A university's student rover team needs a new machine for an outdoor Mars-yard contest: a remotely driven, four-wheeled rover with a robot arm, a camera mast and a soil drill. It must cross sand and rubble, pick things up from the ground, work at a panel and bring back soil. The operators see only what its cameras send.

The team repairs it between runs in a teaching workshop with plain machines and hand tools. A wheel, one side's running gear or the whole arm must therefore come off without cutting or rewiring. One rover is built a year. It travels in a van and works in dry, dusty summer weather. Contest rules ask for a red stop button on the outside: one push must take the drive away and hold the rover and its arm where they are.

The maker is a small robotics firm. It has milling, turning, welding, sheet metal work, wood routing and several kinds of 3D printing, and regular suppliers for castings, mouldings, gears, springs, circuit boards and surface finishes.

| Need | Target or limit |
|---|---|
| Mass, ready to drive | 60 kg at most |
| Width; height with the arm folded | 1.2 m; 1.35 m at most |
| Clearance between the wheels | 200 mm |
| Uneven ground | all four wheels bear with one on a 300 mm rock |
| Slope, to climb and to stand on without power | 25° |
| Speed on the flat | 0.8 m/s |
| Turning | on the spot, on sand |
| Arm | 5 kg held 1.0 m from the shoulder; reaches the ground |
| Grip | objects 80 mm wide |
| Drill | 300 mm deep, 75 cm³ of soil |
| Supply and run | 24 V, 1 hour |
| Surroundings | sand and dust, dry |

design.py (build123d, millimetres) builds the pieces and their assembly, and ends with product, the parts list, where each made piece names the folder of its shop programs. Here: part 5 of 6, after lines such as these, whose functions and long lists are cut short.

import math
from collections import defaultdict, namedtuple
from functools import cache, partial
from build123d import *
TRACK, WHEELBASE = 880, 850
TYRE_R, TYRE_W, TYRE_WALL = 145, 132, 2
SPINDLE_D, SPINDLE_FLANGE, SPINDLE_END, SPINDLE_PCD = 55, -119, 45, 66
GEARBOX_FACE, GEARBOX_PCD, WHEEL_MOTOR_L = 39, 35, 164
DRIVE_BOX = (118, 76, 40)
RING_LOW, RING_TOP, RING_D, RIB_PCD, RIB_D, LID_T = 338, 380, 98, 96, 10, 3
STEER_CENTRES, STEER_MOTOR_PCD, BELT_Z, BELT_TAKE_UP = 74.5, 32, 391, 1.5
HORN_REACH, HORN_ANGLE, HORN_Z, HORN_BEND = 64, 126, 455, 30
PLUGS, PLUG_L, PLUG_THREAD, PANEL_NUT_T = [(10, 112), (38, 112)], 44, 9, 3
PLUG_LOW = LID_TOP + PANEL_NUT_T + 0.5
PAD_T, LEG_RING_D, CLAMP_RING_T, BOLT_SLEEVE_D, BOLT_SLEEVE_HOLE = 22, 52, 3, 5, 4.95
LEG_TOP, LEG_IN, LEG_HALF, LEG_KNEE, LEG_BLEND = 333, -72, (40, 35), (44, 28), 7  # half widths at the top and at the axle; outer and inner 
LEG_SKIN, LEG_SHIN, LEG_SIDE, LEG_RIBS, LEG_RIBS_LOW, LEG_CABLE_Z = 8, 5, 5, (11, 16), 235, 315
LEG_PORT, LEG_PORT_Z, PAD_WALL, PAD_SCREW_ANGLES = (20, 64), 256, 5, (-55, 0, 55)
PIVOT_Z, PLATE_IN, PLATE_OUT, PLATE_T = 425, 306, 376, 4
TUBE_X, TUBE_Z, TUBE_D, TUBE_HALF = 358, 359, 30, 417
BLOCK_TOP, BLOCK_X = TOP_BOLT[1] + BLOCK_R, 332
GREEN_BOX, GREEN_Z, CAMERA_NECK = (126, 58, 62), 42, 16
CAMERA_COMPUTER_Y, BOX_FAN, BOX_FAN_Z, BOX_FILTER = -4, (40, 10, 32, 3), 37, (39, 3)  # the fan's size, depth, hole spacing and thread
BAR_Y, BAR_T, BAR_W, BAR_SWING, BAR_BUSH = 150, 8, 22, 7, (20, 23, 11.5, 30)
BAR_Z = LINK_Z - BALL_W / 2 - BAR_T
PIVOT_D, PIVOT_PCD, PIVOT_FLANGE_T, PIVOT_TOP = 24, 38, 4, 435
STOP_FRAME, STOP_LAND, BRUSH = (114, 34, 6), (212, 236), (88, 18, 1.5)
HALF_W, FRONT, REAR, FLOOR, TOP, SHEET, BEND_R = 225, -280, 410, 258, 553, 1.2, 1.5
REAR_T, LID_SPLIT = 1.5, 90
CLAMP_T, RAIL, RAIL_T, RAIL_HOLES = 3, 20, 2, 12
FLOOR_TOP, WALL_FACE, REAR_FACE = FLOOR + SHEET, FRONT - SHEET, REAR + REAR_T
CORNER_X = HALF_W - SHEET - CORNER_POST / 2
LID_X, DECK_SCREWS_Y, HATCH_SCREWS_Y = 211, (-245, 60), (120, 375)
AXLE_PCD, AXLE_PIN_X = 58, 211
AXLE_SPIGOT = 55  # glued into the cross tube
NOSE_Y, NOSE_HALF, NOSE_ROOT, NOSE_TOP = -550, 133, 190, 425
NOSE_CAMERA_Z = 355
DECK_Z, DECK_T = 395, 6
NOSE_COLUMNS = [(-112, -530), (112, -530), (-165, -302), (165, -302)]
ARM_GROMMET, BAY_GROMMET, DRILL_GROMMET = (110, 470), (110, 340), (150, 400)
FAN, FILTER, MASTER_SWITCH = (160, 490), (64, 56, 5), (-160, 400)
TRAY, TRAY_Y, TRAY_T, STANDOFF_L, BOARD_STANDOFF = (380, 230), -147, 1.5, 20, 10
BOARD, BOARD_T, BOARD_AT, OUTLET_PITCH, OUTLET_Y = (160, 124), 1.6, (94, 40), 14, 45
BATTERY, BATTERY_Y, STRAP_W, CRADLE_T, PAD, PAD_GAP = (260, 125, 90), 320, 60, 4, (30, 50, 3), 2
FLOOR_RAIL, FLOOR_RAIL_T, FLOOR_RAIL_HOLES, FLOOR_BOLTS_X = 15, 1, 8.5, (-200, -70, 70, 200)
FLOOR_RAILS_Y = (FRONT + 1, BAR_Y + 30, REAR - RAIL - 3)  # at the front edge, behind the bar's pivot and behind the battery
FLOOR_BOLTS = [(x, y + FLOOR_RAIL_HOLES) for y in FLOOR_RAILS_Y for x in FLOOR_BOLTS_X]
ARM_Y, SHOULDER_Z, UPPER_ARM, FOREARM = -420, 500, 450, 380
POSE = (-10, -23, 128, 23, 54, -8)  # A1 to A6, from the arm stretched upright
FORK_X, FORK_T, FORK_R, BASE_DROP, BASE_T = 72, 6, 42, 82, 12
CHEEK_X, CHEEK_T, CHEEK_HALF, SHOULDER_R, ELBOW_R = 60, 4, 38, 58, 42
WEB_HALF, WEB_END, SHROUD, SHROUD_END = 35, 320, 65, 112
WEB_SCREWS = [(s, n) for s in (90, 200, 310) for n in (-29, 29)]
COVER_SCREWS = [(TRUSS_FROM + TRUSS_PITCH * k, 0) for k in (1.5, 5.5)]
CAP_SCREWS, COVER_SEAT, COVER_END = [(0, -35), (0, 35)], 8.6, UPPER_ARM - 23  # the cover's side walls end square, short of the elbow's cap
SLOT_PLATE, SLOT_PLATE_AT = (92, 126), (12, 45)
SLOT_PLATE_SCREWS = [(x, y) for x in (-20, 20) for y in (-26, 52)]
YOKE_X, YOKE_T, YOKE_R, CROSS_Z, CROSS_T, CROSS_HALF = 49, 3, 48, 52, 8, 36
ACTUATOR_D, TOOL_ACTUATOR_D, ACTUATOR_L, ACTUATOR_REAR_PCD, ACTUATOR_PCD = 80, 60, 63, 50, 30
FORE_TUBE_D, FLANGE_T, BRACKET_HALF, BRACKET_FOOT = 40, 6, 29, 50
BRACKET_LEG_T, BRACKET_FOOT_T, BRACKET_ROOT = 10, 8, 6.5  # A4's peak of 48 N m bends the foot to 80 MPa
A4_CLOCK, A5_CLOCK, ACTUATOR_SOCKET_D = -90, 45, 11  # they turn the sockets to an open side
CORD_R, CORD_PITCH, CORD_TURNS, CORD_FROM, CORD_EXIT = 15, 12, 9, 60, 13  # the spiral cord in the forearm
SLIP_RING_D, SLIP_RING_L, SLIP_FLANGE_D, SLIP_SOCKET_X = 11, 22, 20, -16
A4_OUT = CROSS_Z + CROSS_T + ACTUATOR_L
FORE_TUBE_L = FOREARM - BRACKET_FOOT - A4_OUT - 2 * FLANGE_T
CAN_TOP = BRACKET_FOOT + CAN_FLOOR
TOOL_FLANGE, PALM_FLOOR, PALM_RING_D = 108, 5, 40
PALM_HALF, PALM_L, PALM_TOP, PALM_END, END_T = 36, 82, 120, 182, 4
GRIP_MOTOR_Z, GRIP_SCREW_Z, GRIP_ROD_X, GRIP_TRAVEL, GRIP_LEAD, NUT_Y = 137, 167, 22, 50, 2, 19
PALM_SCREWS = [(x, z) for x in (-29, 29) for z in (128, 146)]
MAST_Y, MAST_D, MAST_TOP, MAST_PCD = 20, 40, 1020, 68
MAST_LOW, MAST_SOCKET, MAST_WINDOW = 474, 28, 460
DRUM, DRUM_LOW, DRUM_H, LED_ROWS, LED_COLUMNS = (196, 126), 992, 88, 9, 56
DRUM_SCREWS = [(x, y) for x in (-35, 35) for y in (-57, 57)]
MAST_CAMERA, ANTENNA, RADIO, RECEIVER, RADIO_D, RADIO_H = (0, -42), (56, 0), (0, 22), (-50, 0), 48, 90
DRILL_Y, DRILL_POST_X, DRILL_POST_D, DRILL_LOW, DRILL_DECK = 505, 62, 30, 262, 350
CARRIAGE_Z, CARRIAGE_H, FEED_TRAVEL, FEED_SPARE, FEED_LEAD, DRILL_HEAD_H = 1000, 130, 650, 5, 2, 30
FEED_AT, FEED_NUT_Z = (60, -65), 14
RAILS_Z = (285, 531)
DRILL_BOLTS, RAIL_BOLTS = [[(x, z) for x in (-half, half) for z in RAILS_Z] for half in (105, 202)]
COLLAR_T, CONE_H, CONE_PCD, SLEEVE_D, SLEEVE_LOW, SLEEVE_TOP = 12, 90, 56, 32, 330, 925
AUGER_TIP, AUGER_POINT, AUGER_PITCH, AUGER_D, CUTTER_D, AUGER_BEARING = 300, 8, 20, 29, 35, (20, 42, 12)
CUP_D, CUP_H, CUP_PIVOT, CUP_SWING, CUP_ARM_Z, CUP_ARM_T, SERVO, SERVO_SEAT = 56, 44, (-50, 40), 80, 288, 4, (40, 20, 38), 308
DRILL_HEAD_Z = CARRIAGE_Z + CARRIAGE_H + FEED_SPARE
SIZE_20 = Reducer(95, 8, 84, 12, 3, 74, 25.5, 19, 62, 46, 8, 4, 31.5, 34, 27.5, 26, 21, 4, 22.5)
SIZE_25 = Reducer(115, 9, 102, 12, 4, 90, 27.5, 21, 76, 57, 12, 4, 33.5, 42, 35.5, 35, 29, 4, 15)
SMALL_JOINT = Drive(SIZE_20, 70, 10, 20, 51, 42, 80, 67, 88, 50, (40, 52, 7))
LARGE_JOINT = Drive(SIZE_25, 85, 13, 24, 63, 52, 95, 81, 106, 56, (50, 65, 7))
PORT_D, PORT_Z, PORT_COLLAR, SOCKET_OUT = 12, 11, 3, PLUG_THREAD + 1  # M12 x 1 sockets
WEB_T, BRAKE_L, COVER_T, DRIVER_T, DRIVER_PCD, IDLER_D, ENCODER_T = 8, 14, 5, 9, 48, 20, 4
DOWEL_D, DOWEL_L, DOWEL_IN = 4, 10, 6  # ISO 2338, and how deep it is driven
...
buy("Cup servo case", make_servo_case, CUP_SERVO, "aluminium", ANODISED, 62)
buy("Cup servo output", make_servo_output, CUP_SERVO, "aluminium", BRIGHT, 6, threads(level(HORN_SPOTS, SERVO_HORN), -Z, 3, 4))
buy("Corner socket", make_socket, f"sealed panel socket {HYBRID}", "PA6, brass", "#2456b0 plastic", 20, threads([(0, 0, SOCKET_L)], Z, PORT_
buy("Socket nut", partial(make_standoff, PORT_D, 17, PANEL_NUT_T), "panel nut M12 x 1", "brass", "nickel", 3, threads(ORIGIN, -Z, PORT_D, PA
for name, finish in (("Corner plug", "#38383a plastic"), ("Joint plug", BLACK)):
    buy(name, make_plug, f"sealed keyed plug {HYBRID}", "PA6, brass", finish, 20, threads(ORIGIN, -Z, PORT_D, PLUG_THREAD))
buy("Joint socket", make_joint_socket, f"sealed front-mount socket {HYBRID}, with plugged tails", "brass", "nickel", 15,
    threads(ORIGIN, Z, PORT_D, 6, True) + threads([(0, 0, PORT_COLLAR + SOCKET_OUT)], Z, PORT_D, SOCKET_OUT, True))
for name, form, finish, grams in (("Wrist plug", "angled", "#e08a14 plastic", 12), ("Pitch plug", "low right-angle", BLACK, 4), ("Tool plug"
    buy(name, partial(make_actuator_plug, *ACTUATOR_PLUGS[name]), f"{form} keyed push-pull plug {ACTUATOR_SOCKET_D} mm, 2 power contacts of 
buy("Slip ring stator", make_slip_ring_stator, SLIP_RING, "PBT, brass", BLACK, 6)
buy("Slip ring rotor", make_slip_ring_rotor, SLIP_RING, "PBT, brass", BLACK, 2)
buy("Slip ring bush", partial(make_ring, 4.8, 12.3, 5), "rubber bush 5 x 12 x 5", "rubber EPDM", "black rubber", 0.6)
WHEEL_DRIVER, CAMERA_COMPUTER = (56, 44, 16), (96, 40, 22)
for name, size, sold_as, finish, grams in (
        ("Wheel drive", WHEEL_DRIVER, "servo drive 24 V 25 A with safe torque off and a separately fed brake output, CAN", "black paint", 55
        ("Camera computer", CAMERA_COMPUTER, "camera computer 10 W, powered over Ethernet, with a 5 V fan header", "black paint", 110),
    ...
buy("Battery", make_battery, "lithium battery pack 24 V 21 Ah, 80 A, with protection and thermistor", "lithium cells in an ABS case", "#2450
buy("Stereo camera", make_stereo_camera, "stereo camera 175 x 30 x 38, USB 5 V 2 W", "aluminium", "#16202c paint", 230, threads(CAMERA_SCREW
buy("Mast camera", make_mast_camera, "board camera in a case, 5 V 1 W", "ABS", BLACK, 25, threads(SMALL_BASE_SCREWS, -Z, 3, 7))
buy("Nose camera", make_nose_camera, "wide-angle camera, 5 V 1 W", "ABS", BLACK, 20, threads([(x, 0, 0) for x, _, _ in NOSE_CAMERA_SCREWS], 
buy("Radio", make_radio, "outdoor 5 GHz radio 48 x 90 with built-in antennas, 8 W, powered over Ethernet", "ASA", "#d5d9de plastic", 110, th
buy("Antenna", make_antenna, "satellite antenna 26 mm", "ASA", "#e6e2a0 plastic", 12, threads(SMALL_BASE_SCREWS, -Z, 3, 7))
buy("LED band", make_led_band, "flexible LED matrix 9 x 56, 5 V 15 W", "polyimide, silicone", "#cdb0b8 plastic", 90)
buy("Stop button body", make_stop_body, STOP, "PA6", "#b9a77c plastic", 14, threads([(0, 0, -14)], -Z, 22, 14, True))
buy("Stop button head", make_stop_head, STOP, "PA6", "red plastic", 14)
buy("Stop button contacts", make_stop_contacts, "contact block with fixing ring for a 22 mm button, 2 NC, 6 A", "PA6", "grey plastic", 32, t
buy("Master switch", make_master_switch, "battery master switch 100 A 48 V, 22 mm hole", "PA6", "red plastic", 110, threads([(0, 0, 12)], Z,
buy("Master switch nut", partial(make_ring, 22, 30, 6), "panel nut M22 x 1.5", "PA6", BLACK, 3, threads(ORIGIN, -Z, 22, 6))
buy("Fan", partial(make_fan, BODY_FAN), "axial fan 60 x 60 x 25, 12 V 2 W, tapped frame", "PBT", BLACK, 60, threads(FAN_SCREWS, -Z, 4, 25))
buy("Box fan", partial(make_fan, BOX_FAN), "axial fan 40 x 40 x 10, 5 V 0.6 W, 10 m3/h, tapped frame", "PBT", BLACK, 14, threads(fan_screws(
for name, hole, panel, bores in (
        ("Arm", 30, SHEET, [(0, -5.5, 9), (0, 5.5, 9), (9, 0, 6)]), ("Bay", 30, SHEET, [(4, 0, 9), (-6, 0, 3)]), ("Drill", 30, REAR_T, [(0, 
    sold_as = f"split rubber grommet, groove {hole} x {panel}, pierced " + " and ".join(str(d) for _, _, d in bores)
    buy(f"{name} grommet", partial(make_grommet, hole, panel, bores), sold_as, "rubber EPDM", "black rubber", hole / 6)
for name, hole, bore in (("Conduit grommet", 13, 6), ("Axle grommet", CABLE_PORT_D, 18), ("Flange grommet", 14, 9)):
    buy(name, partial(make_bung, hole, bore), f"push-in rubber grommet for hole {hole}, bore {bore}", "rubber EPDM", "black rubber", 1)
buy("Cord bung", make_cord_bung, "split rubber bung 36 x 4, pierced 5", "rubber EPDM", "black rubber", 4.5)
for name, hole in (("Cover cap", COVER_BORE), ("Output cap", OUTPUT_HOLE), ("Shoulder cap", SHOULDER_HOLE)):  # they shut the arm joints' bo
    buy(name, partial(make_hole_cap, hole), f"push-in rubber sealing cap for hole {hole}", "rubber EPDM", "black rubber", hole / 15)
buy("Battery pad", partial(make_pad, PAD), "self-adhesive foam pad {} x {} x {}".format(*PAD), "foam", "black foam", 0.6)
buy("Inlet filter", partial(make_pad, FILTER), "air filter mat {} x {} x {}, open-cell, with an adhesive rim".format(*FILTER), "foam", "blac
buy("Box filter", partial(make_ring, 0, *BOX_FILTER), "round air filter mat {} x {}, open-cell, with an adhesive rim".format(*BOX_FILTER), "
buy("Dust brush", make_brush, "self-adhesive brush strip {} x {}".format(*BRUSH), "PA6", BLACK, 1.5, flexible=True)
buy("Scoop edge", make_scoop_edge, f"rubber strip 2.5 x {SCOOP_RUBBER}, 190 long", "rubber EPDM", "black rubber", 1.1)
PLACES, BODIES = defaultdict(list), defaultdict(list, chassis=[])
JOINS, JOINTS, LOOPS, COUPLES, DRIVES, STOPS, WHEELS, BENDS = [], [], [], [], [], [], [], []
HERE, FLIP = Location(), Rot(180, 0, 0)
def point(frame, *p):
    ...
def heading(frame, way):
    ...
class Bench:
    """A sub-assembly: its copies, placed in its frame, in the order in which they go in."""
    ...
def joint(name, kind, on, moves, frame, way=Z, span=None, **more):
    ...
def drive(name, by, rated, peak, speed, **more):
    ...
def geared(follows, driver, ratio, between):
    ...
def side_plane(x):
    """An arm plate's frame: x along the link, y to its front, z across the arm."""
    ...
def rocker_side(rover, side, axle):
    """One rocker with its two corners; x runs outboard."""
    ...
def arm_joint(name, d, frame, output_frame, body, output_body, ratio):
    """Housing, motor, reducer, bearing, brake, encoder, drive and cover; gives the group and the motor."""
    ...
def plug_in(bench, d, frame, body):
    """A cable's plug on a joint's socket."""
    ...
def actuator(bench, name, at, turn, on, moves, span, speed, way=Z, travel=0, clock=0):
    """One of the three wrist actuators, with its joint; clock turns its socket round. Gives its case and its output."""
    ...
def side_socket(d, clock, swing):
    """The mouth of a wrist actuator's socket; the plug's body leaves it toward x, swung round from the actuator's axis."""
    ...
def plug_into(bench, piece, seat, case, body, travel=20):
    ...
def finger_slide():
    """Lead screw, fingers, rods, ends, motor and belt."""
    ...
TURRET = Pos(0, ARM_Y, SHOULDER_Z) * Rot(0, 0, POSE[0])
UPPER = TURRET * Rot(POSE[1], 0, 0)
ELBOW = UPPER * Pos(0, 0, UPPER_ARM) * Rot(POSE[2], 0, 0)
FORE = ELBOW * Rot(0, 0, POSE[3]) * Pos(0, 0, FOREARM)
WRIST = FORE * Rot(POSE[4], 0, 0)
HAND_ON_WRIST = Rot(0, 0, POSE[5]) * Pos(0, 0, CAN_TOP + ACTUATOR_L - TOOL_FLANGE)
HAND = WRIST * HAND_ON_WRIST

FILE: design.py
BASE_SEAT, SHOULDER_SEAT, ELBOW_SEAT = Pos(0, ARM_Y, DECK_Z - SIZE_20.ft), side_plane(FORK_X - SIZE_25.out), side_plane(CHEEK_X - SIZE_20.out)
BASE_JOINT, SHOULDER_JOINT, ELBOW_JOINT = BASE_SEAT * Rot(0, 0, 60), UPPER * SHOULDER_SEAT * Rot(0, 0, -60), ELBOW * ELBOW_SEAT * Rot(0, 0, 120)
A4_SOCKET = ELBOW * Pos(0, 0, CROSS_Z + CROSS_T) * side_socket(ACTUATOR_D, A4_CLOCK, 130)
A5_SOCKET = FORE * side_plane(-ACTUATOR_L / 2) * side_socket(ACTUATOR_D, A5_CLOCK, 90)
A6_SOCKET = WRIST * Pos(0, 0, CAN_TOP) * side_socket(TOOL_ACTUATOR_D, 0, 0)


def wrist_and_hand():
    hand = Bench("wrist and hand", WRIST, "wrist")
    rear = Pos(0, 0, CAN_TOP)
    case, output = actuator(hand, "A6", rear, POSE[5], "wrist", "hand", (-180, 180), 90)
    capsule = hand.part("slip ring", rear)
    _, rotor = capsule.bring([capsule.copy("Slip ring stator"), capsule.copy("Slip ring rotor", HERE, "hand")])
    capsule.put("Slip ring bush", Pos(0, 0, SLIP_RING_L + 1), Z, 10, "hand", press=[rotor, output])  # by it the output turns the slip ring
    hand.join(capsule, -Z, 35)
    hand.put("Wrist can", HERE, -Z, 80)
    hand.put("Tool bracket", Rot(0, 180, 0), -Z, 10)
    hand.screws("Button screw M4x16", circle_of(ACTUATOR_REAR_PCD, 4, BRACKET_SEAT, 45), -Z)
    plug_into(hand, "Tool plug", A6_SOCKET, case, "wrist", 45)
    hand.put("Can plate", CAN_PLATE_AT, Vector(heading(CAN_PLATE_AT, Z)), 10)
    hand.screws("Tapping screw 2.9x9.5", level(CAN_PLATE_SCREWS, 1.5), Z, CAN_PLATE_AT)
    roll = HAND_ON_WRIST
    hand.dowels(actuator_dowels(TOOL_FLANGE), Z, DOWEL_IN, roll, "hand", glue=output)
    palm = hand.part("palm", roll, "hand")
    dome = palm.put("Palm")
    palm.row("Palm sleeve", [Pos(p) for p in circle_of(ACTUATOR_PCD, 6, TOOL_FLANGE)], -Z, 10, press=dome)
    hand.join(palm, Z, 20)
    hand.put("Palm ring", roll * Pos(0, 0, TOOL_FLANGE + PALM_FLOOR), Z, 80, "hand")
    hand.screws("Cap screw M3x14", circle_of(ACTUATOR_PCD, 6, TOOL_FLANGE + PALM_FLOOR + CLAMP_RING_T), Z, roll, "hand")
    hand.join(finger_slide(), Z, 80)
    hand.put("Belt cover", roll * Plane.XZ.offset(PALM_L + END_T).location, Vector(heading(roll, -Y)), 25, "hand")
    for side in (-1, 1):
        for z in (128, 146):
            ear = 3 if side < 0 and z > GRIP_MOTOR_Z else 0
            hand.screws(f"Tapping screw 2.9x{13 + ear}", [(x, side * (PALM_L + END_T + ear), z) for x, at in PALM_SCREWS if at == z], Y * side, roll, "hand")
    return hand

def elbow_and_forearm():
    d, g = SMALL_JOINT, SIZE_20
    fore = Bench("elbow and forearm", ELBOW, "elbow")
    module, motor = arm_joint("A3", d, ELBOW_JOINT, UPPER * Pos(0, 0, UPPER_ARM) * ELBOW_SEAT, "elbow", "upper arm", 160)
    fore.put("Drive yoke", side_plane(YOKE_X))
    fore.join(module, -X, 20)
    fore.screws("Cap screw M3x20", circle_of(g.pcd, g.n, YOKE_T), Z, side_plane(YOKE_X))
    fore.put("Idler yoke", side_plane(YOKE_BACK - YOKE_T), -X, 20)
    fore.screws("Button screw M3x16", rear_screws(d, -YOKE_T), -Z, side_plane(YOKE_BACK))
    root, roll = fore.part("root"), Rot(0, 0, POSE[3])
    plate = root.put("Cross plate", Pos(0, 0, CROSS_Z))
    case, output = actuator(root, "A4", Pos(0, 0, CROSS_Z + CROSS_T), POSE[3], "elbow", "forearm", (-180, 180), 60, Z, 10, A4_CLOCK)
    plug_into(root, "Wrist plug", A4_SOCKET, case, "elbow")
    root.screws("Button screw M4x14", circle_of(ACTUATOR_REAR_PCD, 4, CROSS_Z, 45), -Z)
    root.dowels(actuator_dowels(A4_OUT), Z, DOWEL_IN, roll, "forearm", glue=output)
    flange = root.put("Tube flange", roll * Pos(0, 0, A4_OUT), Z, 10, "forearm")
    root.screws("Cap screw M3x12", circle_of(ACTUATOR_PCD, 6, A4_OUT + FLANGE_T), Z, roll, "forearm")
    root.put("Flange grommet", Pos(0, 0, A4_OUT + FLANGE_T), Z, 35, "forearm", press=flange)
    tube = root.put("Forearm tube", roll * Pos(0, 0, A4_OUT + FLANGE_T), Z, 35, "forearm", glue=flange)
    far = root.put("Wrist flange", roll * Pos(0, 0, FOREARM - BRACKET_FOOT) * FLIP, Z, 35, "forearm", glue=tube)
    for sleeve, z in ((flange, FLANGE_PIN), (far, FORE_TUBE_L - FLANGE_PIN)):
        root.dowels([(0, -22, A4_OUT + FLANGE_T + z)], -Y, DOWEL_L, roll, "forearm", glue=sleeve)
    end, tilt = roll * Pos(0, 0, FOREARM), Rot(POSE[4], 0, 0)
    root.put("Cord bung", end * Pos(0, 0, -BRACKET_FOOT - FLANGE_T), Z, 10, "forearm", press=far)
    root.put("Forearm bracket", end, Z, 10, "forearm")
    root.screws("Button screw M4x16", circle_of(ACTUATOR_REAR_PCD, 4, -BRACKET_SEAT, 45), Z, end, "forearm")
    across, cheek = Vector(heading(end, X)), end * tilt * side_plane(BRACKET_X)
    case, output = actuator(root, "A5", end * side_plane(-ACTUATOR_L / 2), POSE[4], "forearm", "wrist", (-80, 100), 60, across, 70, A5_CLOCK)  # the can's closed rim ends it at -80; A4 turns the wrist over for the rest
    root.screws("Button screw M4x16", circle_of(ACTUATOR_REAR_PCD, 4, 0, 45 + A5_CLOCK), -Z, end * side_plane(-BRACKET_X), "forearm")
    plug_into(root, "Pitch plug", A5_SOCKET, case, "forearm")
    root.join(wrist_and_hand(), Vector(heading(end * tilt, Z)), 100)
    root.row("Long dowel", [cheek * Pos(p) for p in actuator_dowels(-BRACKET_LEG_T - DOWEL_IN)], across, 20, "wrist", glue=output)
    root.screws("Button screw M3x16", circle_of(ACTUATOR_PCD, 6), Z, cheek, "wrist")
    fore.join(root, Z, 20)
    for x, way in ((YOKE_X, 1), (YOKE_BACK, -1)):
        fore.dowels(level(YOKE_DOWELS, way * YOKE_T), Z * way, DOWEL_L, side_plane(x), press=plate)
        fore.screws("Button screw M4x12", level(YOKE_SCREWS, way * YOKE_T), Z * way, side_plane(x))
    joint("A3", "hinge", "upper arm", "elbow", ELBOW, X, [-24 - POSE[2], 146 - POSE[2]])
    drive("A3", motor, 48, 92, 30, brake=True)
    return fore


def upper_arm():
    d, g, outer = LARGE_JOINT, SIZE_25, CHEEK_X + CHEEK_T
    arm = Bench("upper arm", UPPER, "upper arm")
    module, motor = arm_joint("A2", d, SHOULDER_JOINT, TURRET * SHOULDER_SEAT, "upper arm", "turret", 160)
    cheek = arm.put("Drive cheek", side_plane(CHEEK_X))
    arm.join(module, -X, 20)
    arm.screws("Cap screw M4x20", circle_of(g.pcd, g.n), Z, side_plane(outer))
    arm.put("Arm web", HERE, -X, 140)
    arm.screws("Tapping screw 2.9x16", level(WEB_SCREWS, 0), Z, side_plane(outer))
    arm.join(elbow_and_forearm(), -X, 20)
    arm.screws("Button screw M4x10", output_screws(SIZE_20), Z, Pos(0, 0, UPPER_ARM) * side_plane(outer))
    arm.put("Output cap", Pos(0, 0, UPPER_ARM) * side_plane(outer), X, 8, press=cheek)
    idler = arm.part("idler cheek")
    idler.put("Idler bush", Pos(0, 0, UPPER_ARM) * side_plane(-CHEEK_X), X, 10, press=idler.put("Idler cheek", side_plane(-outer)))
    arm.join(idler, -X, 25)
    arm.screws("Cap screw M3x16", rear_screws(d, 0), -Z, side_plane(-outer))
    arm.screws("Tapping screw 2.9x16", level(WEB_SCREWS, 0), -Z, side_plane(-outer))
    for side, cap in ((1, "Black elbow cap"), (-1, "White elbow cap")):
        face = Rot(0, 0, 0 if side > 0 else 180) * side_plane(outer)
        for piece, at, spots in (("Arm cover", face, COVER_SCREWS), (cap, face * Pos(UPPER_ARM, 0, 0), CAP_SCREWS)):
            arm.put(piece, at, X * side, 20)
            arm.screws("Cap screw M3x12", level(spots, COVER_SEAT), Z, at)
    face = Pos(SLOT_PLATE_AT[0], -SHROUD, SLOT_PLATE_AT[1]) * Plane.XZ.location
    arm.put("Slotted plate", face, -Y, 10)
    arm.screws("Tapping screw 2.9x9.5", level(SLOT_PLATE_SCREWS, 2), Z, face)
    plug_in(arm, d, SHOULDER_JOINT, "upper arm")
    plug_in(arm, SMALL_JOINT, ELBOW_JOINT, "elbow")
    joint("A2", "hinge", "turret", "upper arm", UPPER, X, [-48 - POSE[1], 102 - POSE[1]])
    drive("A2", motor, 100, 176, 25, brake=True)
    return arm


def arm_on_deck():
    d, g = SMALL_JOINT, SIZE_20
    deck = Bench("arm on its deck", HERE, "chassis")
    module, motor = arm_joint("A1", d, BASE_JOINT, BASE_SEAT * Rot(0, 0, POSE[0]), "chassis", "turret", -160)
    module.screws("Cap screw M3x12", rear_screws(d, -d.length - COVER_T), -Z)
    deck.put("Arm deck", Pos(0, 0, DECK_Z))
    deck.join(module, -Z, 20)
    deck.screws("Cap screw M3x20", circle_of(g.pcd, g.n, g.ft + DECK_T), Z, BASE_SEAT)
    plug_in(deck, d, BASE_JOINT, "chassis")
    deck.row("Nose column", [Pos(x, y, FLOOR_TOP) for x, y in NOSE_COLUMNS], -Z, 10)
    deck.screws("Button screw M4x16", level(NOSE_COLUMNS, DECK_Z + DECK_T), Z)
    across = Vector(heading(TURRET, X))
    base = deck.put("Turret base", TURRET * Pos(0, 0, -BASE_DROP - BASE_T), Z, 10, "turret")
    deck.screws("Cap screw M4x18", output_screws(g, -BASE_DROP), Z, TURRET, "turret")
    deck.put("Output cap", TURRET * Pos(0, 0, -BASE_DROP), Z, 8, "turret", press=base)
    for x, way in ((FORK_X + FORK_T - 16, across), (-FORK_X - FORK_T, -across)):
        deck.row("Fork dowel", [TURRET * side_plane(x) * Pos(p) for p in FORK_DOWELS], way, 14, "turret", press=base)
    fork = deck.put("Drive fork", TURRET * side_plane(FORK_X), across, 10, "turret")
    deck.screws("Button screw M5x16", level(FORK_SCREWS, FORK_T), Z, TURRET * side_plane(FORK_X), "turret")
    deck.join(upper_arm(), -across, 160)
    deck.screws("Button screw M4x12", output_screws(SIZE_25, FORK_T), Z, TURRET * side_plane(FORK_X), "turret")
    deck.put("Shoulder cap", TURRET * side_plane(FORK_X + FORK_T), across, 8, "turret", press=fork)
    idler = Bench("idler fork", TURRET, "turret")
    idler.put("Idler bush", side_plane(-FORK_X), X, 10, press=idler.put("Idler fork", side_plane(-FORK_X - FORK_T)))
    deck.join(idler, -across, 20)
    deck.screws("Button screw M5x16", level(FORK_SCREWS, 0), -Z, TURRET * side_plane(-FORK_X - FORK_T), "turret")
    joint("A1", "hinge", "chassis", "turret", BASE_SEAT * Pos(0, 0, 10), Z, [-170 - POSE[0], 170 - POSE[0]])
    drive("A1", motor, 40, 92, 30, brake=True)
    return deck


def nose_with_arm():
    nose = Bench("nose", HERE, "chassis")
    shell = nose.put("Nose")
    nose.put("Nose camera", Pos(0, NOSE_Y, NOSE_CAMERA_Z) * Plane.XZ.location, -Y, 10)
    nose.screws("Button screw M3x8", [(x, y + SHEET, z) for x, y, z in NOSE_CAMERA_SCREWS], Y)
    for side, turn in ((1, HERE), (-1, Pos(0, 0, 2 * NOSE_CORNER_MID) * Rot(0, 180, 0))):
        nose.put("Nose corner", turn, -Z, 150)
        nose.screws("Tapping screw 2.9x9.5", *corner_screws(side))
    nose.join(arm_on_deck(), Z, 310)
    nose.screws("Button screw M3x10", DECK_FRONT_SCREWS, -Y)
    for side in (-1, 1):
        plane = nose_side(side)
        nose.screws("Button screw M3x10", *deck_side_screws(side))
        nose.put("Bay lining", plane.offset(-SHEET - LINING_T if side > 0 else SHEET).location, Z, 160, glue=shell)
        nose.put("Side edging", plane.offset(-side * SHEET / 2).location * Pos(SLOPE_FROM, NOSE_TOP) * Rot(0, 0, SLOPE), Z, 20, glue=shell)
    nose.put("Front edging", Pos(0, NOSE_Y + SHEET / 2, NOSE_TOP), Z, 15, glue=shell)
    nose.put("Nose floor", Pos(0, 0, FLOOR), -Z, 10)
    nose.row("Bumper", [Pos(x, y, FLOOR) for x, y in NOSE_COLUMNS[:2]], -Z, 15)
    nose.screws("Button screw M4x12", level(NOSE_COLUMNS[2:], FLOOR), -Z)
    wall = nose.put("Front wall", Plane.XZ.offset(-FRONT).location, Y, 10)
    nose.screws("Button screw M3x10", [(x, FRONT, DECK_MID) for x in DECK_REAR_SCREWS], Y)
    for piece, (x, z) in (("Arm grommet", ARM_GROMMET), ("Bay grommet", BAY_GROMMET)):
        nose.put(piece, Pos(x, FRONT, z) * Plane.XZ.location, Y, 10, snap=wall)
    return nose


TRAY_AT = Pos(0, TRAY_Y, FLOOR_TOP + STANDOFF_L)


def electronics():
    tray = Bench("electronics", TRAY_AT, "chassis")
    tray.put("Electronics tray")
    for name, (size, at) in ELECTRONICS.items():
        tray.put(name, Pos(*at, TRAY_T), Z, 60)
    tray.screws("Button screw M3x8", [p for size, at in ELECTRONICS.values() for p in box_screws(size, at)], -Z)
    board = Pos(*BOARD_AT, 0)
    tray.row("Board standoff", [board * Pos(x, y, TRAY_T) for x, y in BOARD_SCREWS], Z, 60)
    tray.screws("Button screw M3x6", level(BOARD_SCREWS, 0), -Z, board)
    tray.put("Power board", board * Pos(0, 0, TRAY_T + BOARD_STANDOFF), Z, 60)
    tray.screws("Button screw M3x6", level(BOARD_SCREWS, TRAY_T + BOARD_STANDOFF + BOARD_T), Z, board)
    return tray


def mast_on_lid():
    mast, foot = Bench("mast", HERE, "chassis"), Pos(0, MAST_Y, LID_FACE)
    mast.put("Lid lap", Pos(0, LID_SPLIT, TOP - SHEET), -Z, 10, glue=mast.put("Deck lid", Pos(0, 0, TOP)))
    socket = mast.put("Mast foot", foot, Z, 10)
    mast.screws("Button screw M4x12", circle_of(MAST_PCD, 4, 5, 45), Z, foot)
    mast.nuts("Lock nut M4", circle_of(MAST_PCD, 4, -SHEET, 45), -Z, foot)
    tube = mast.put("Mast tube", Pos(0, MAST_Y, MAST_LOW), Z, 145, glue=socket)
    head = mast.part("drum", Pos(0, MAST_Y, DRUM_LOW))
    drum = head.put("Drum", glue=tube)
    head.put("Receiver", Pos(*RECEIVER, -10), Z, 105)
    head.screws("Button screw M3x8", level(box_screws(RECEIVER_SIZE, RECEIVER), -13), -Z)
    head.put("LED band", HERE, Z, 95, glue=drum)  # a flat strip that is wrapped round, drawn as a closed ring
    lid = head.part("lid", Pos(0, 0, DRUM_H))
    lid.put("Drum lid")
    for piece, at, screws in (("Mast camera", MAST_CAMERA, SMALL_BASE_SCREWS), ("Antenna", ANTENNA, SMALL_BASE_SCREWS), ("Radio", RADIO, RADIO_SCREWS)):
        lid.put(piece, Pos(*at, 4), Z, 10)
        lid.screws("Button screw M3x10", screws, -Z, Pos(*at, 0))
    head.join(lid, Z, 20)
    head.screws("Tapping screw 2.9x13", level(DRUM_SCREWS, DRUM_H + 4), Z)
    mast.join(head, Z, 50)
    return mast


def drill_unit():
    drill, motor = Bench("drill", Pos(0, DRILL_Y, 0), "chassis"), Pos(*FEED_AT, DRILL_DECK - DRILL_DECK_T)
    bracket = drill.put("Drill bracket")
    stator, screw, nut = drill.bring([drill.copy("Feed motor", motor), drill.copy("Feed screw", motor, "feed screw"), drill.copy("Feed nut", Pos(*FEED_AT, CARRIAGE_Z + FEED_NUT_Z), "carriage")], -Z, FEED_SCREW_L + 90)
    drill.screws("Cap screw M3x8", level(FEED_MOTOR_SCREWS, DRILL_DECK - 4), Z)
    posts = drill.row("Drill post", [Rot(0, 0, turn) * Pos(DRILL_POST_X, 0, DRILL_LOW + 4) for turn in (180, 0)], Z, 100, glue=bracket)  # they set with the head on

    seat, parked = Pos(*CUP_PIVOT, SERVO_SEAT), Pos(*CUP_PIVOT, CUP_ARM_Z) * Rot(0, 0, CUP_ANGLE + CUP_SWING)
    servo = drill.bring([drill.copy("Cup servo case", seat), drill.copy("Cup servo output", seat * Rot(0, 0, CUP_ANGLE + CUP_SWING), "cup arm")], -Z, 110)
    drill.screws("Tapping screw 2.9x9.5", level(SERVO_SCREWS, -2.5), -Z, seat)
    arm = drill.put("Cup arm", parked, -Z, 60, "cup arm")
    drill.screws("Button screw M3x8", HORN_SPOTS, -Z, parked, "cup arm")
    drill.put("Sample cup", parked * Pos(CUP_REACH, 0, CUP_ARM_T), Z, 70, "cup arm", rests=arm)

    sled, face = drill.part("carriage", Pos(0, 0, CARRIAGE_Z), "carriage"), Pos(0, 0, 8) * FLIP
    carriage = sled.put("Carriage")
    for z, way in ((0, -Z), (CARRIAGE_H - 25, Z)):
        sled.row("Carriage bush", [Pos(x, y, z) for x, y in DRILL_POSTS], way, 30, glue=carriage)  # they set while they stand on the posts
    by = sled.bring([sled.copy("Auger motor case", face), sled.copy("Auger motor shaft", face, "auger")], Z, 155)
    sled.screws("Cap screw M4x14", circle_of(GEARBOX_PCD, 4), -Z)
    coupling, race, spindle = Pos(0, 0, COUPLING_LOW), Pos(0, 0, -COLLAR_T - AUGER_BEARING[2]), sled.part("spindle", body="auger")
    hub = spindle.put("Auger coupling", coupling)
    inner, _ = spindle.bring([spindle.copy("Auger bearing inner ring", race), spindle.copy("Auger bearing outer ring", race, "carriage")], Z, 25)
    JOINS.append([inner, hub, "press"])
    spindle.put("Auger circlip", Pos(0, 0, 0.05 - COLLAR_T), Z, 12, snap=hub)
    sheath = sled.part("cone")
    sheath.put("Drill sleeve", Pos(0, 0, SLEEVE_LOW - CARRIAGE_Z), -Z, 35, glue=sheath.put("Sample cone", Pos(0, 0, -COLLAR_T)))
    sheath.join(spindle, Z, 35)
    sheath.put("Cone collar", HERE, Z, 15)
    sled.join(sheath, -Z, 25)
    sled.screws("Tapping screw 2.9x32", circle_of(CONE_PCD, 4, 8, 45), Z)
    sled.put("Auger", Pos(0, 0, AUGER_TIP - CARRIAGE_Z), -Z, AUGER_L, "auger")
    sled.put("Auger pin", coupling * facing((0, -11, COUPLING_PIN), Y), Y, 50, "auger", press=hub)
    drill.join(sled, Z, 900)
    drill.screws("Tapping screw 2.9x13", level(FEED_NUT_SCREWS, CARRIAGE_Z + FEED_NUT_Z - 3.5), -Z, body="carriage")

    top = drill.part("head", Pos(0, 0, DRILL_HEAD_Z))
    head = top.put("Drill head", glue=posts)
    top.put("Feed bush", Pos(*FEED_AT, DRILL_HEAD_H), Z, 12, glue=head)
    top.put("Cable clip", Pos(*DRILL_POSTS[1], DRILL_HEAD_H), Z, 10)
    top.screws("Tapping screw 2.9x13", level(DRILL_POSTS[1:], DRILL_HEAD_H + 5), Z)
    drill.join(top, Z, 40)
    for side in (-1, 1):
        drill.screws("Tapping screw 2.9x13", *head_screws(side), Pos(0, 0, DRILL_HEAD_Z))
    joint("drill feed", "slide", "chassis", "carriage", drill.frame * Pos(0, 0, CARRIAGE_Z), -Z, [-FEED_SPARE, FEED_TRAVEL])
    joint("feed screw", "hinge", "chassis", "feed screw", drill.frame * motor)
    joint("auger", "hinge", "carriage", "auger", sled.frame, -Z)
    geared("feed screw", "drill feed", 360 / FEED_LEAD, [screw, nut])
    drive("drill feed", [stator, screw], 200, 200, 10)  # the motor could peak at 400 N; its current is limited
    drive("auger", by, 8, 16, 900)
    joint("cup arm", "hinge", "chassis", "cup arm", drill.frame * seat, Z, [-CUP_SWING, 0])
    drive("cup arm", servo, 0.8, 2, 120)
    STOPS.extend([{"joint": "drill feed", "at": -FEED_SPARE, "between": [carriage, head]}, {"joint": "drill feed", "at": FEED_TRAVEL, "between": [carriage, bracket]}])
    return drill


def whole_rover():
    rover, axles = Bench("rover", HERE, "chassis"), {}
    tub = rover.put("Tub")
    rover.row("Clinch nut", [facing(p, -Z) for p in lid_points(DECK_SCREWS_Y + HATCH_SCREWS_Y, TOP - SHEET)], -Z, 10, press=tub)
    rover.row("Clinch nut", [facing(p, -Z) for p in level(STRAP_NUTS, FLOOR)], -Z, 10, press=tub)
    rover.row("Clinch nut", [Pos(p) for p in level(PIVOT_NUTS, FLOOR_TOP)], Z, 300, press=tub)
    for side in (-1, 1):
        for piece, points in zip(("Clinch nut", "Axle clinch nut"), wall_nuts(side, CROSS_TUBE_HALF).values()):
            rover.row(piece, [facing(p, -X * side) for p in points], -X * side, 40, press=tub)
            rover.onward(Z * 300)
    rover.row("Floor rail", [Plane(origin=(0, y, FLOOR_TOP), x_dir=Y, z_dir=X).location for y in FLOOR_RAILS_Y], Z, 10)
    rover.onward(Y * (REAR - FRONT + 20))
    rover.screws("Button screw M4x10", level(FLOOR_BOLTS, FLOOR), -Z)
    rover.nuts("Lock nut M4", level(FLOOR_BOLTS, FLOOR_TOP + FLOOR_RAIL_T), Z)
    beam = rover.part("cross beam")
    tube = beam.put("Cross tube", Pos(0, 0, PIVOT_Z) * Rot(0, 90, 0))
    beam.dowels([(0, -23.5, PIVOT_Z)], -Y, DOWEL_L, glue=beam.put("Saddle", HERE, X, HALF_W + 35, glue=tube))  # the saddle and the axles set with the bar's pivot in place
    for side in (-1, 1):  # each grommet lines its sleeve up with the port while the glue sets
        port = Pos(side * CROSS_TUBE_PORT, 0, PIVOT_Z)
        sleeve = beam.put("Port sleeve", port * Rot(0, 90, 0), X * side, 110, glue=tube)
        beam.put("Axle grommet", port * facing((0, -PORT_SLEEVE[0] / 2, 0), -Y), -Y, 10, press=sleeve)
    rover.join(beam, -Y, 470)
    for side in (-1, 1):
        wall = Plane(origin=(side * HALF_W, 0, PIVOT_Z), x_dir=-Y, z_dir=X * side).location
        axles[side] = rover.put("Stub axle", wall, X * side, AXLE_SPIGOT + 10, glue=tube)
        rover.dowels([(side * AXLE_PIN_X, -20, PIVOT_Z)], -Y, DOWEL_L, travel=290, glue=axles[side])
        rover.screws("Button screw M5x12", axle_screws(6), Z, wall)
        for y, way in zip(CORNER_Y, (-Y, Y)):
            rover.put("Corner post", Pos(side * CORNER_X, y, 0), way, 25)
        rover.screws("Button screw M4x12", side_screws(side), X * side)

    bar = rover.part("differential", Pos(0, BAR_Y, BAR_Z), "differential")
    lever = bar.put("Differential bar")
    bar.put("Bar bush", FLIP, -Z, 12, press=lever)
    rover.join(bar, X, 520)
    rover.put("Bar pivot", Pos(0, BAR_Y, FLOOR), -Z, PIVOT_TOP - FLOOR + 10)
    rover.screws("Button screw M4x8", level(PIVOT_NUTS, FLOOR - PIVOT_FLANGE_T), -Z)
    joint("differential", "hinge", "chassis", "differential", bar.frame, Z, [-BAR_SWING, BAR_SWING])
    for side in (-1, 1):
        wall = Plane(origin=(side * HALF_W, BAR_Y, STOP_Z), x_dir=Y * side, z_dir=X * side).location
        frame = rover.put("Stop frame", wall, X * side, 65)
        rover.screws("Button screw M4x10", level(STOP_SCREWS, STOP_FRAME[2]), Z, wall)
        BENDS.append([rover.put("Dust brush", wall * Pos(0, 0, STOP_FRAME[2]), X * side, 60, glue=frame), lever])
        STOPS.append({"joint": "differential", "at": side * BAR_SWING, "between": [lever, frame]})

    rover.row("Tray standoff", [TRAY_AT * Pos(x, y, -STANDOFF_L) for x, y in TRAY_FEET], Z, 300)
    rover.screws("Button screw M4x8", level(TRAY_FEET, -STANDOFF_L - SHEET), -Z, TRAY_AT)
    rover.join(electronics(), Z, 290)
    rover.screws("Button screw M4x8", level(TRAY_FEET, TRAY_T), Z, TRAY_AT)
    shelf = Pos(0, BATTERY_Y, FLOOR_TOP)
    rover.put("Battery cradle", shelf, Z, 300, glue=tub)
    rover.put("Battery", shelf, Z, 300)
    strap = rover.part("battery strap", shelf)
    band = strap.put("Battery strap")
    strap.row("Battery pad", [Pos(side * (BATTERY[0] / 2 - PAD[0]), 0, BATTERY[2] + PAD_GAP) for side in (-1, 1)], -Z, 100, glue=band)
    rover.join(strap, Z, 300)
    rover.screws("Button screw M4x10", level(STRAP_SCREWS, CRADLE_T + SHEET), Z, shelf)

    rear = rover.part("rear wall")
    wall, fan, switch = rear.put("Rear wall", Plane.XZ.offset(-REAR_FACE).location), facing((FAN[0], REAR, FAN[1]), -Y), facing((MASTER_SWITCH[0], REAR, MASTER_SWITCH[1]), Y)
    rear.put("Fan", fan, -Y, 10)
    rear.screws("Button screw M4x12", level(FAN_SCREWS, -REAR_T), -Z, fan)
    rear.put("Inlet filter", Pos(-FAN[0], REAR, FAN[1]) * Rot(-90, 0, 0), -Y, 10, glue=wall)
    rear.put("Master switch", switch, -Y, 40)
    rear.put("Master switch nut", switch * Pos(0, 0, REAR_T), Y, 35)
    rear.put("Drill grommet", Pos(DRILL_GROMMET[0], REAR_FACE, DRILL_GROMMET[1]) * Plane.XZ.location, Y, 10, snap=wall)
    rear.row("Rear rail", [Plane(origin=(0, REAR, z - up * RAIL_HOLES), x_dir=Z * up, z_dir=X * up).location for z, up in zip(RAILS_Z, (1, -1))], -Y, 50)
    rear.screws("Button screw M5x12", [(x, REAR_FACE, z) for x, z in RAIL_BOLTS], Y)
    rear.nuts("Lock nut M5", [(x, REAR - RAIL_T, z) for x, z in RAIL_BOLTS], -Y)
    rear.join(drill_unit(), Y, 20)
    rear.screws("Button screw M5x16", [(x, REAR_FACE + 6, z) for x, z in DRILL_BOLTS], Y)
    rear.nuts("Lock nut M5", [(x, REAR - RAIL_T, z) for x, z in DRILL_BOLTS], -Y)
    rover.join(rear, Y, 60)
    rover.screws("Button screw M4x12", end_screws(REAR_FACE), Y)
    rover.join(nose_with_arm(), -Y, 120)
    for side in (-1, 1):
        clamp = rover.put("Nose clamp", Pos(0, NOSE_BACK - CLAMP_T / 2, 0) * Rot(0, 0, 90 - 90 * side) * Plane.XZ.location, -Y, 10)
        rover.put("Seam strip", Pos(side * (NOSE_ROOT + 7), NOSE_BACK - CLAMP_T, 0), -Y, 10, glue=clamp)
    rover.screws("Button screw M4x16", end_screws(NOSE_BACK - CLAMP_T), -Y)
    for side in (1, -1):
        rocker_side(rover, side, axles[side])
    rover.join(mast_on_lid(), Z, MAST_SOCKET + 6)
    rover.onward(Y * 150, Z * 650)
    rover.put("Battery hatch", Pos(0, 0, TOP), Z, 20)
    rover.screws("Button screw M4x6", lid_points(DECK_SCREWS_Y + HATCH_SCREWS_Y, LID_FACE), Z)
    return rover


@cache
def shape(maker):
    return maker()

def copies(piece):
    return [place * shape(SHAPES[piece]) for place in PLACES[piece]]


def in_tree_order(joints, body="chassis"):
    return [found for j in joints if j["on"] == body for found in [j] + in_tree_order(joints, j["moves"])]


# ---------------------------------------------------------------- Cables
def lead(d, colour, *runs, bend=None):
    """A cable along straight runs, each (body, frame, points), with its corners rounded."""
    bodies, spots = zip(*[(body, Vector(point(frame, *p))) for body, frame, points in runs for p in points])
    legs = [b - a for a, b in zip(spots, spots[1:])]
    ways = [leg.normalized() for leg in legs]
    needs = [0] + [(bend or 4 * d) * math.tan(math.radians(a.get_angle(b)) / 2) for a, b in zip(ways, ways[1:])] + [0]
    room = [min(1, leg.length / (a + b + 0.001)) for leg, a, b in zip(legs, needs, needs[1:])]
    stations = [(bodies[0], spots[0], ways[0])]
    for k in range(1, len(legs)):
        reach = needs[k] * min(room[k - 1], room[k])
        stations += [(bodies[k], spots[k] - ways[k - 1] * reach, ways[k - 1]), (bodies[k], spots[k] + ways[k] * reach, ways[k])]
    stations.append((bodies[-1], spots[-1], ways[-1]))
    kept = [s for s, after in zip(stations, stations[1:]) if (after[1] - s[1]).length > 1] + stations[-1:]
    return {"d": d, "finish": f"{colour} rubber", "through": [[body, [round(v, 2) for v in p], [round(v, 4) for v in way]] for body, p, way in kept]}


def inboard(*points):
    return "chassis", HERE, points


def on_board(name):
    x, y = {**OUTLETS, **INLETS}[name]
    return tuple(point(TRAY_AT, BOARD_AT[0] + x, BOARD_AT[1] + y, TRAY_T + BOARD_STANDOFF + BOARD_T))


def on_box(name, aside=0):
    """A terminal on the rim of a unit's top."""
    size, (x, y) = ELECTRONICS[name]
    return tuple(point(TRAY_AT, x + aside, y + size[1] / 2 - 2, TRAY_T + size[2]))


def rise(spot, z):
    return spot, (*spot[:2], z)


def hop(d, colour, a, b, z):
    return lead(d, colour, inboard(*rise(a, z), *rise(b, z)[::-1]))


def supply_cables():
    plus, minus = [(x, BATTERY_Y - BATTERY[1] / 2 - 4, FLOOR_TOP + BATTERY[2] / 2) for x in (100, 60)]
    (x, z), switch, fan = MASTER_SWITCH, REAR - 42, (FAN[0] - 26, REAR - 25, FAN[1] - 18)
    fuse, ground, battery, contactor = on_box("Main fuse", 20), on_board("return"), on_board("battery"), on_box("Contactor", -16)
    return [
        lead(8, "red", inboard(plus, (100, 215, plus[2]), (100, 215, 385), (200, 120, 385), (200, fuse[1], 385), *rise(fuse, 350)[::-1])),
        lead(8, "black", inboard(minus, (60, 215, minus[2]), (60, 215, 385), *rise(ground, 385)[::-1])),
        lead(8, "red", inboard(*rise(on_box("Main fuse", -20), 480), (x + 12, -80, 480), (x + 12, 200, 480), (x + 12, 300, z), (x + 12, switch, z))),
        lead(8, "red", inboard((x - 12, switch, z), (x - 12, 300, z), (x - 12, 200, 495), *rise(battery, 495)[::-1])),
        hop(8, "red", on_board("feed"), contactor, 380),
        hop(8, "red", on_box("Contactor", 16), on_board("contactor"), 372),
        hop(3, "grey", on_board("coil"), on_box("Contactor"), 352),
        hop(4, "grey", on_board("stop sense"), on_box("Computer", -25), 368),
        hop(4, "grey", on_board("chassis bus"), on_box("Computer", 40), 360),
        hop(4, "grey", on_board("arm bus"), on_box("Computer", 50), 392),
        hop(5, "red", on_board("12 V"), on_box("Converter 12 V", 20), 345),
        hop(4, "red", on_board("5 V"), on_box("Converter 5 V", 20), 335),
        hop(4, "yellow", on_box("Converter 12 V", -10), on_box("Computer", 25), 350),
        hop(3, "yellow", on_box("Converter 12 V", -20), on_box("Network switch", 30), 340),
        hop(4, "blue", on_box("Computer", -40), on_box("Network switch", -35), 350),
        hop(3, "grey", on_box("Computer", 10), on_box("Inertial unit"), 345),
        lead(3, "yellow", inboard(*rise(on_box("Converter 12 V"), 510), (fan[0], 300, 510), (fan[0], 350, fan[2]), fan)),
    ]


def through_axle(side, start, seat):
    """From inside the body, by the cross tube's port, to the axle's end; seat: the cable's place in the bore."""
    y, z = polar(4.6, seat)
    x, front = side * (CROSS_TUBE_PORT - 0.5 - y), -85 - 2 * z
    return inboard(*rise(start, 335), (x, front, 375), (x, front, PIVOT_Z + z), (x, y, PIVOT_Z + z), (side * PLATE_IN, y, PIVOT_Z + z)), (y * side, PIVOT_Z + z)


def rocker_cables(side):
    word, turn, outside, found = "left" if side > 0 else "right", Rot(0, 0, 0 if side > 0 else 180), PLATE_OUT + 28, []
    rocker = f"{word} rocker"
    for end in (-1, 1):
        name, hand = f"{word} {'front' if end * side < 0 else 'rear'}", -end
        head = turn * Pos(TRACK / 2, end * WHEELBASE / 2, 0)
        for motor, d, colour, lean, (x, y), drop in (("wheel", 6, "blue", 41, PLUGS[0], 366), ("steering", 4, "black", 118, PLUGS[1], 356)):
            inner, (across, z) = through_axle(side, on_board(f"{name} {motor}"), 270 + end * side * lean)
            along = [(outside, across, z), (outside, end * 90, drop), (outside, end * 170, drop), (TUBE_X + 22, end * 225, drop)]
            found.append(lead(d, colour, inner, (rocker, turn, along), (rocker, head, [(x, (y + 45) * hand, drop), (x, (y + 10) * hand, drop)]), bend=18))
        (ax, ay), (bx, by), plug = *PLUGS, PLUG_LOW + PLUG_L
        mouth, entry = polar(HORN_REACH + 42, HORN_ANGLE * hand), SPINDLE_FLANGE - 14
        arc = [(ax, ay * hand, plug), (ax, ay * hand, HORN_Z + 18), (-35, (ay + 20) * hand, HORN_Z + 18), (*mouth, HORN_Z), (0, 0, HORN_Z), (0, 0, RING_LOW + 20)]
        down = [(0, 0, LEG_CABLE_Z), (LEG_IN + 2, 0, LEG_CABLE_Z), (entry, 0, LEG_PORT_Z - 4), (entry, 0, 215), (entry - 12, 0, 190), (entry - 12, 0, TYRE_R + WHEEL_DRIVER[0] / 2)]
        found += [
            lead(6, "blue", (rocker, head, arc), (f"{name} leg", head, down), bend=26),
            lead(5, "black", (f"{name} leg", head, [(SPINDLE_FLANGE - DRIVE_BOX[2] + 3 + WHEEL_DRIVER[2], 0, TYRE_R + 8), (GEARBOX_FACE - WHEEL_MOTOR_L, 0, TYRE_R + 8)])),
            lead(4, "black", (rocker, head, [(bx, by * hand, plug), (bx, by * hand, HORN_Z + 5), (44, STEER_CENTRES * hand, HORN_Z + 5), (44, STEER_CENTRES * hand, 358), (21, STEER_CENTRES * hand, 358)]), bend=22),
        ]
    inner, (across, z) = through_axle(side, on_board("stop") if side > 0 else on_box("Network switch"), 90)
    window, camera = BLOCK_TOP - 42, BLOCK_TOP + GREEN_Z
    up = [(outside, across, z), (outside, 0, window)]
    if side > 0:
        return found + [lead(5, "grey", inner, (rocker, turn, up + [(BLOCK_X + 19, 0, window)]), bend=16)]
    return found + [lead(4, "black", inner, (rocker, turn, up + [(BLOCK_X, 0, window), (BLOCK_X, 0, camera)])),
                    lead(4, "black", (rocker, turn, [(BLOCK_X, 0, camera + CAMERA_COMPUTER[2]), (BLOCK_X, 0, camera + GREEN_BOX[2] + CAMERA_NECK)])),
                    lead(2, "red", (rocker, Pos(-BLOCK_X, 0, camera), [(BOX_FAN[0] / 2, 22, BOX_FAN_Z), (32, 22, BOX_FAN_Z), (32, 6, BOX_FAN_Z), (32, 6, CAMERA_COMPUTER[2])]))]


def to_plug(d, frame, reach):
    """Into the plug on a joint's socket."""
    tail = d.barrel / 2 + PORT_COLLAR + SOCKET_OUT - PLUG_THREAD + PLUG_L
    return frame, [(r, 0, PORT_Z - d.length) for r in (tail + reach, tail)]


def to_actuator(name, seat, reach):
    return seat, [plug_tail(name, reach), plug_tail(name)]


def joint_cables(d, body, frame):
    """From the round drive to the motor's three phases and to the brake's coil; the socket's two power cores and its signal lead to the header."""
    drive_face, coil, z, (r, angle) = 9 - d.length, polar(d.rear / 2 - 4, 240), PORT_Z - d.length, driver_header(d)
    found = [lead(2.2, colour, (body, frame, rise(spot, 1.5 - d.web))) for spot, colour in zip(phase_holes(d, drive_face), ("red", "yellow", "blue"))]
    for size, colour, aside in ((2.4, "red", 2.6), (2.4, "black", 0.1), (3, "grey", -2.6)):
        found.append(lead(size, colour, (body, frame, [(d.barrel / 2 - 6, aside - 1.6, z), (*polar(r + aside, 24), z), (*polar(r + aside, angle - math.degrees(5 / r)), z)])))
    return found + [lead(2.2, "grey", (body, frame, rise((*coil, drive_face), -d.web - WEB_T - BRAKE_L)))]


def forearm_cord():
    """From the rear of A4's bore to A5's plug. Its spiral takes A4's half turn each way by growing and shrinking 5%."""
    tube, r = FORE * Pos(0, 0, A4_OUT - FOREARM), CORD_R
    turns = [(*polar(r * math.sqrt(2), 45 + 90 * k), CORD_FROM + CORD_PITCH * k / 4) for k in range(4 * CORD_TURNS)]
    last = turns[-1][2]
    way = [(0, 0, CORD_FROM - 45), (0, 2 - r, CORD_FROM - 25), (r, 2 - r, CORD_FROM - 6), *turns, (r, CORD_EXIT - 1, last + 6), (0, CORD_EXIT, last + 28)]
    return lead(5, "black", ("elbow", ELBOW, [(0, 0, CROSS_Z + CROSS_T + 2), (0, 0, A4_OUT)]), ("forearm", tube, way), ("forearm", *to_actuator("Pitch plug", A5_SOCKET, 16.2)), bend=15.5)


def arm_cables():
    (bx, bz), (ax, az), (px, py, pz), (ex, ey, ez), (wx, wy, wz), (vx, vy, vz) = BAY_GROMMET, ARM_GROMMET, WEB_PORT, WEB_EYE, WEB_EXIT, WRIST_EYE
    tail, turn = -TOOL_ACTUATOR_D / 2 - plug_tail("Tool plug")[2], BRACKET_SEAT + 0.5
    return joint_cables(SMALL_JOINT, "chassis", BASE_JOINT) + joint_cables(LARGE_JOINT, "upper arm", SHOULDER_JOINT) + joint_cables(SMALL_JOINT, "elbow", ELBOW_JOINT) + [
        lead(9, "black", inboard(*rise(on_board("A1"), 400), (bx + 4, FRONT + 75, 400), (bx + 4, FRONT + 35, bz), (bx + 4, FRONT - 38, bz)),
             ("chassis", *to_plug(SMALL_JOINT, BASE_JOINT, 30))),
        lead(3, "grey", inboard(*rise(on_box("Computer", -10), 380), (bx - 6, FRONT + 50, 380), (bx - 6, FRONT + 20, bz), (bx - 6, FRONT - 30, bz), (85, ARM_Y - 50, NOSE_CAMERA_Z),
                                (0, NOSE_Y + 40, NOSE_CAMERA_Z), (0, NOSE_Y, NOSE_CAMERA_Z))),
        lead(9, "black", inboard(*rise(on_board("A2"), az + 5.5), (ax, FRONT + 60, az + 5.5), (ax, FRONT - 50, az + 5.5), (135, -365, 540), (228, -310, 650), (205, -280, 730)),
             ("upper arm", UPPER, [(100, 90, 368), (px, 72, pz + 48), (px, py, pz + 48), (px, py, pz - 60), (wx, -15, wz), (wx, wy + 45, wz)]), ("upper arm", *to_plug(LARGE_JOINT, SHOULDER_JOINT, 26)), bend=90),
        lead(9, "black", inboard(*rise(on_board("A3"), az - 5.5), (ax, FRONT + 60, az - 5.5), (ax, FRONT - 65, az - 5.5), (165, -375, 548), (305, -300, 578), (250, -280, 650)),
             ("upper arm", UPPER, [(95, 95, 326), (ex + 26, ey, ez), (ex - 58, ey, ez), (ex - 56, 110, 345)]), ("elbow", *to_plug(SMALL_JOINT, ELBOW_JOINT, 45)), bend=60),
        lead(6, "black", inboard(*rise(on_board("wrist"), az), (ax + 9, FRONT + 60, az), (ax + 9, FRONT - 45, az), (143, -360, 534), (226, -320, 642), (199, -290, 722)),
             ("upper arm", UPPER, [(98, 84, 360), (vx + 30, vy, vz), (vx + 4, vy, vz), (vx - 28, vy, vz), (vx - 28, 85, 380), (-5, 80, 480), (15, 15, 535)]), ("elbow", *to_actuator("Wrist plug", A4_SOCKET, 28)), bend=80),
        forearm_cord(),
        lead(5, "black", ("forearm", FORE, [(2 - ACTUATOR_L / 2, 2.5, 0), (-100, 2.5, 0)]), ("wrist", WRIST, [(-165, 20, 10), (-140, 2.5, CAN_PORT), (tail, 2.5, CAN_PORT)]), bend=30),
        lead(3, "black", ("forearm", FORE, [(2 - ACTUATOR_L / 2, -3, 0), (-100, -3, 0)]), ("wrist", WRIST, [(-150, 30, -30), (-155, 10, 35), (-105, -3, CAN_PORT), (tail, -3, CAN_PORT)])),
        lead(2.5, "grey", ("wrist", WRIST, [(SLIP_SOCKET_X, 0, CAN_TOP + 3), (SLIP_SOCKET_X, 0, turn), (0, 0, turn), (0, 0, BRACKET_FOOT)]), bend=7.5),
        lead(5, "black", ("hand", WRIST, [(0, 0, CAN_TOP + SLIP_RING_L + 6)]), ("hand", HAND, [(0, 0, GRIP_MOTOR_Z - 14)])),
    ]


def mast_cables():
    drum, top, (rx, _) = Pos(0, MAST_Y, DRUM_LOW), RECEIVER_SIZE[2] - 10, RECEIVER
    found = [lead(3, "red", ("chassis", drum, [(rx, 26, top), (rx, 26, 40), (-20, 35, 40), (-20, DRUM[1] / 2, 40)])),
             lead(4, "blue", ("chassis", drum, [*rise((rx + 7, 10, top), 55), (-4, RADIO[1], 55), (-4, RADIO[1], DRUM_H + 4)]))]
    for d, colour, start, x, onward in ((6, "black", on_box("Network switch", -15), 3.5, [(3, 0, 38), (3, RADIO[1], 66), (3, RADIO[1], DRUM_H + 4)]),
                                        (4, "yellow", on_box("Converter 5 V", -10), -3.5, [(-3.5, 0, 62), (rx - 7, 0, 62), (rx - 7, 0, top)])):
        found.append(lead(d, colour, inboard(*rise(start, MAST_WINDOW), (x, -55, MAST_WINDOW), (x, MAST_Y, MAST_WINDOW)), ("chassis", drum, onward)))
    for spot, start in ((MAST_CAMERA, (rx, -26, top)), (ANTENNA, (rx + 12, -26, top))):
        found.append(lead(3, "grey", ("chassis", drum, [*rise(start, 45), (*spot, 45), (*spot, DRUM_H + 4)])))
    return found


def drill_cables():
    (x, z), drill, clip, low = DRILL_GROMMET, Pos(0, DRILL_Y, 0), DRILL_HEAD_Z + DRILL_HEAD_H + 12, CARRIAGE_Z - 230
    motor, lug, servo = CARRIAGE_Z + CARRIAGE_H - 20, DRILL_DECK - 35, (CUP_PIVOT[0] + SERVO_OFF - SERVO[0] / 2, CUP_PIVOT[1] - 4)
    return [
        lead(5, "black", inboard(*rise(on_board("drill feed"), 375), (x, 300, z - 5)), ("chassis", drill, [(x, FEED_AT[1], z - 5), (x, FEED_AT[1], lug), (FEED_AT[0] + 21, FEED_AT[1], lug)])),
        lead(4, "black", ("chassis", drill, level([(FEED_AT[0] - 21, FEED_AT[1]), (-112, FEED_AT[1]), (-112, servo[1]), servo], SERVO_LEAD_Z))),
        lead(6, "black", inboard(*rise(on_board("auger"), 385), (x, 300, z + 5)), ("chassis", drill, [(x, -45, z + 5), (104, -50, 540), (84, -62, 640), (84, -62, clip), (DRILL_POST_X, -30, clip), (DRILL_POST_X, 32, clip), (40, 62, clip)]),
             ("carriage", drill, [(40, 62, low), (0, 62, low), (0, 62, motor), (0, 21, motor)])),
    ]
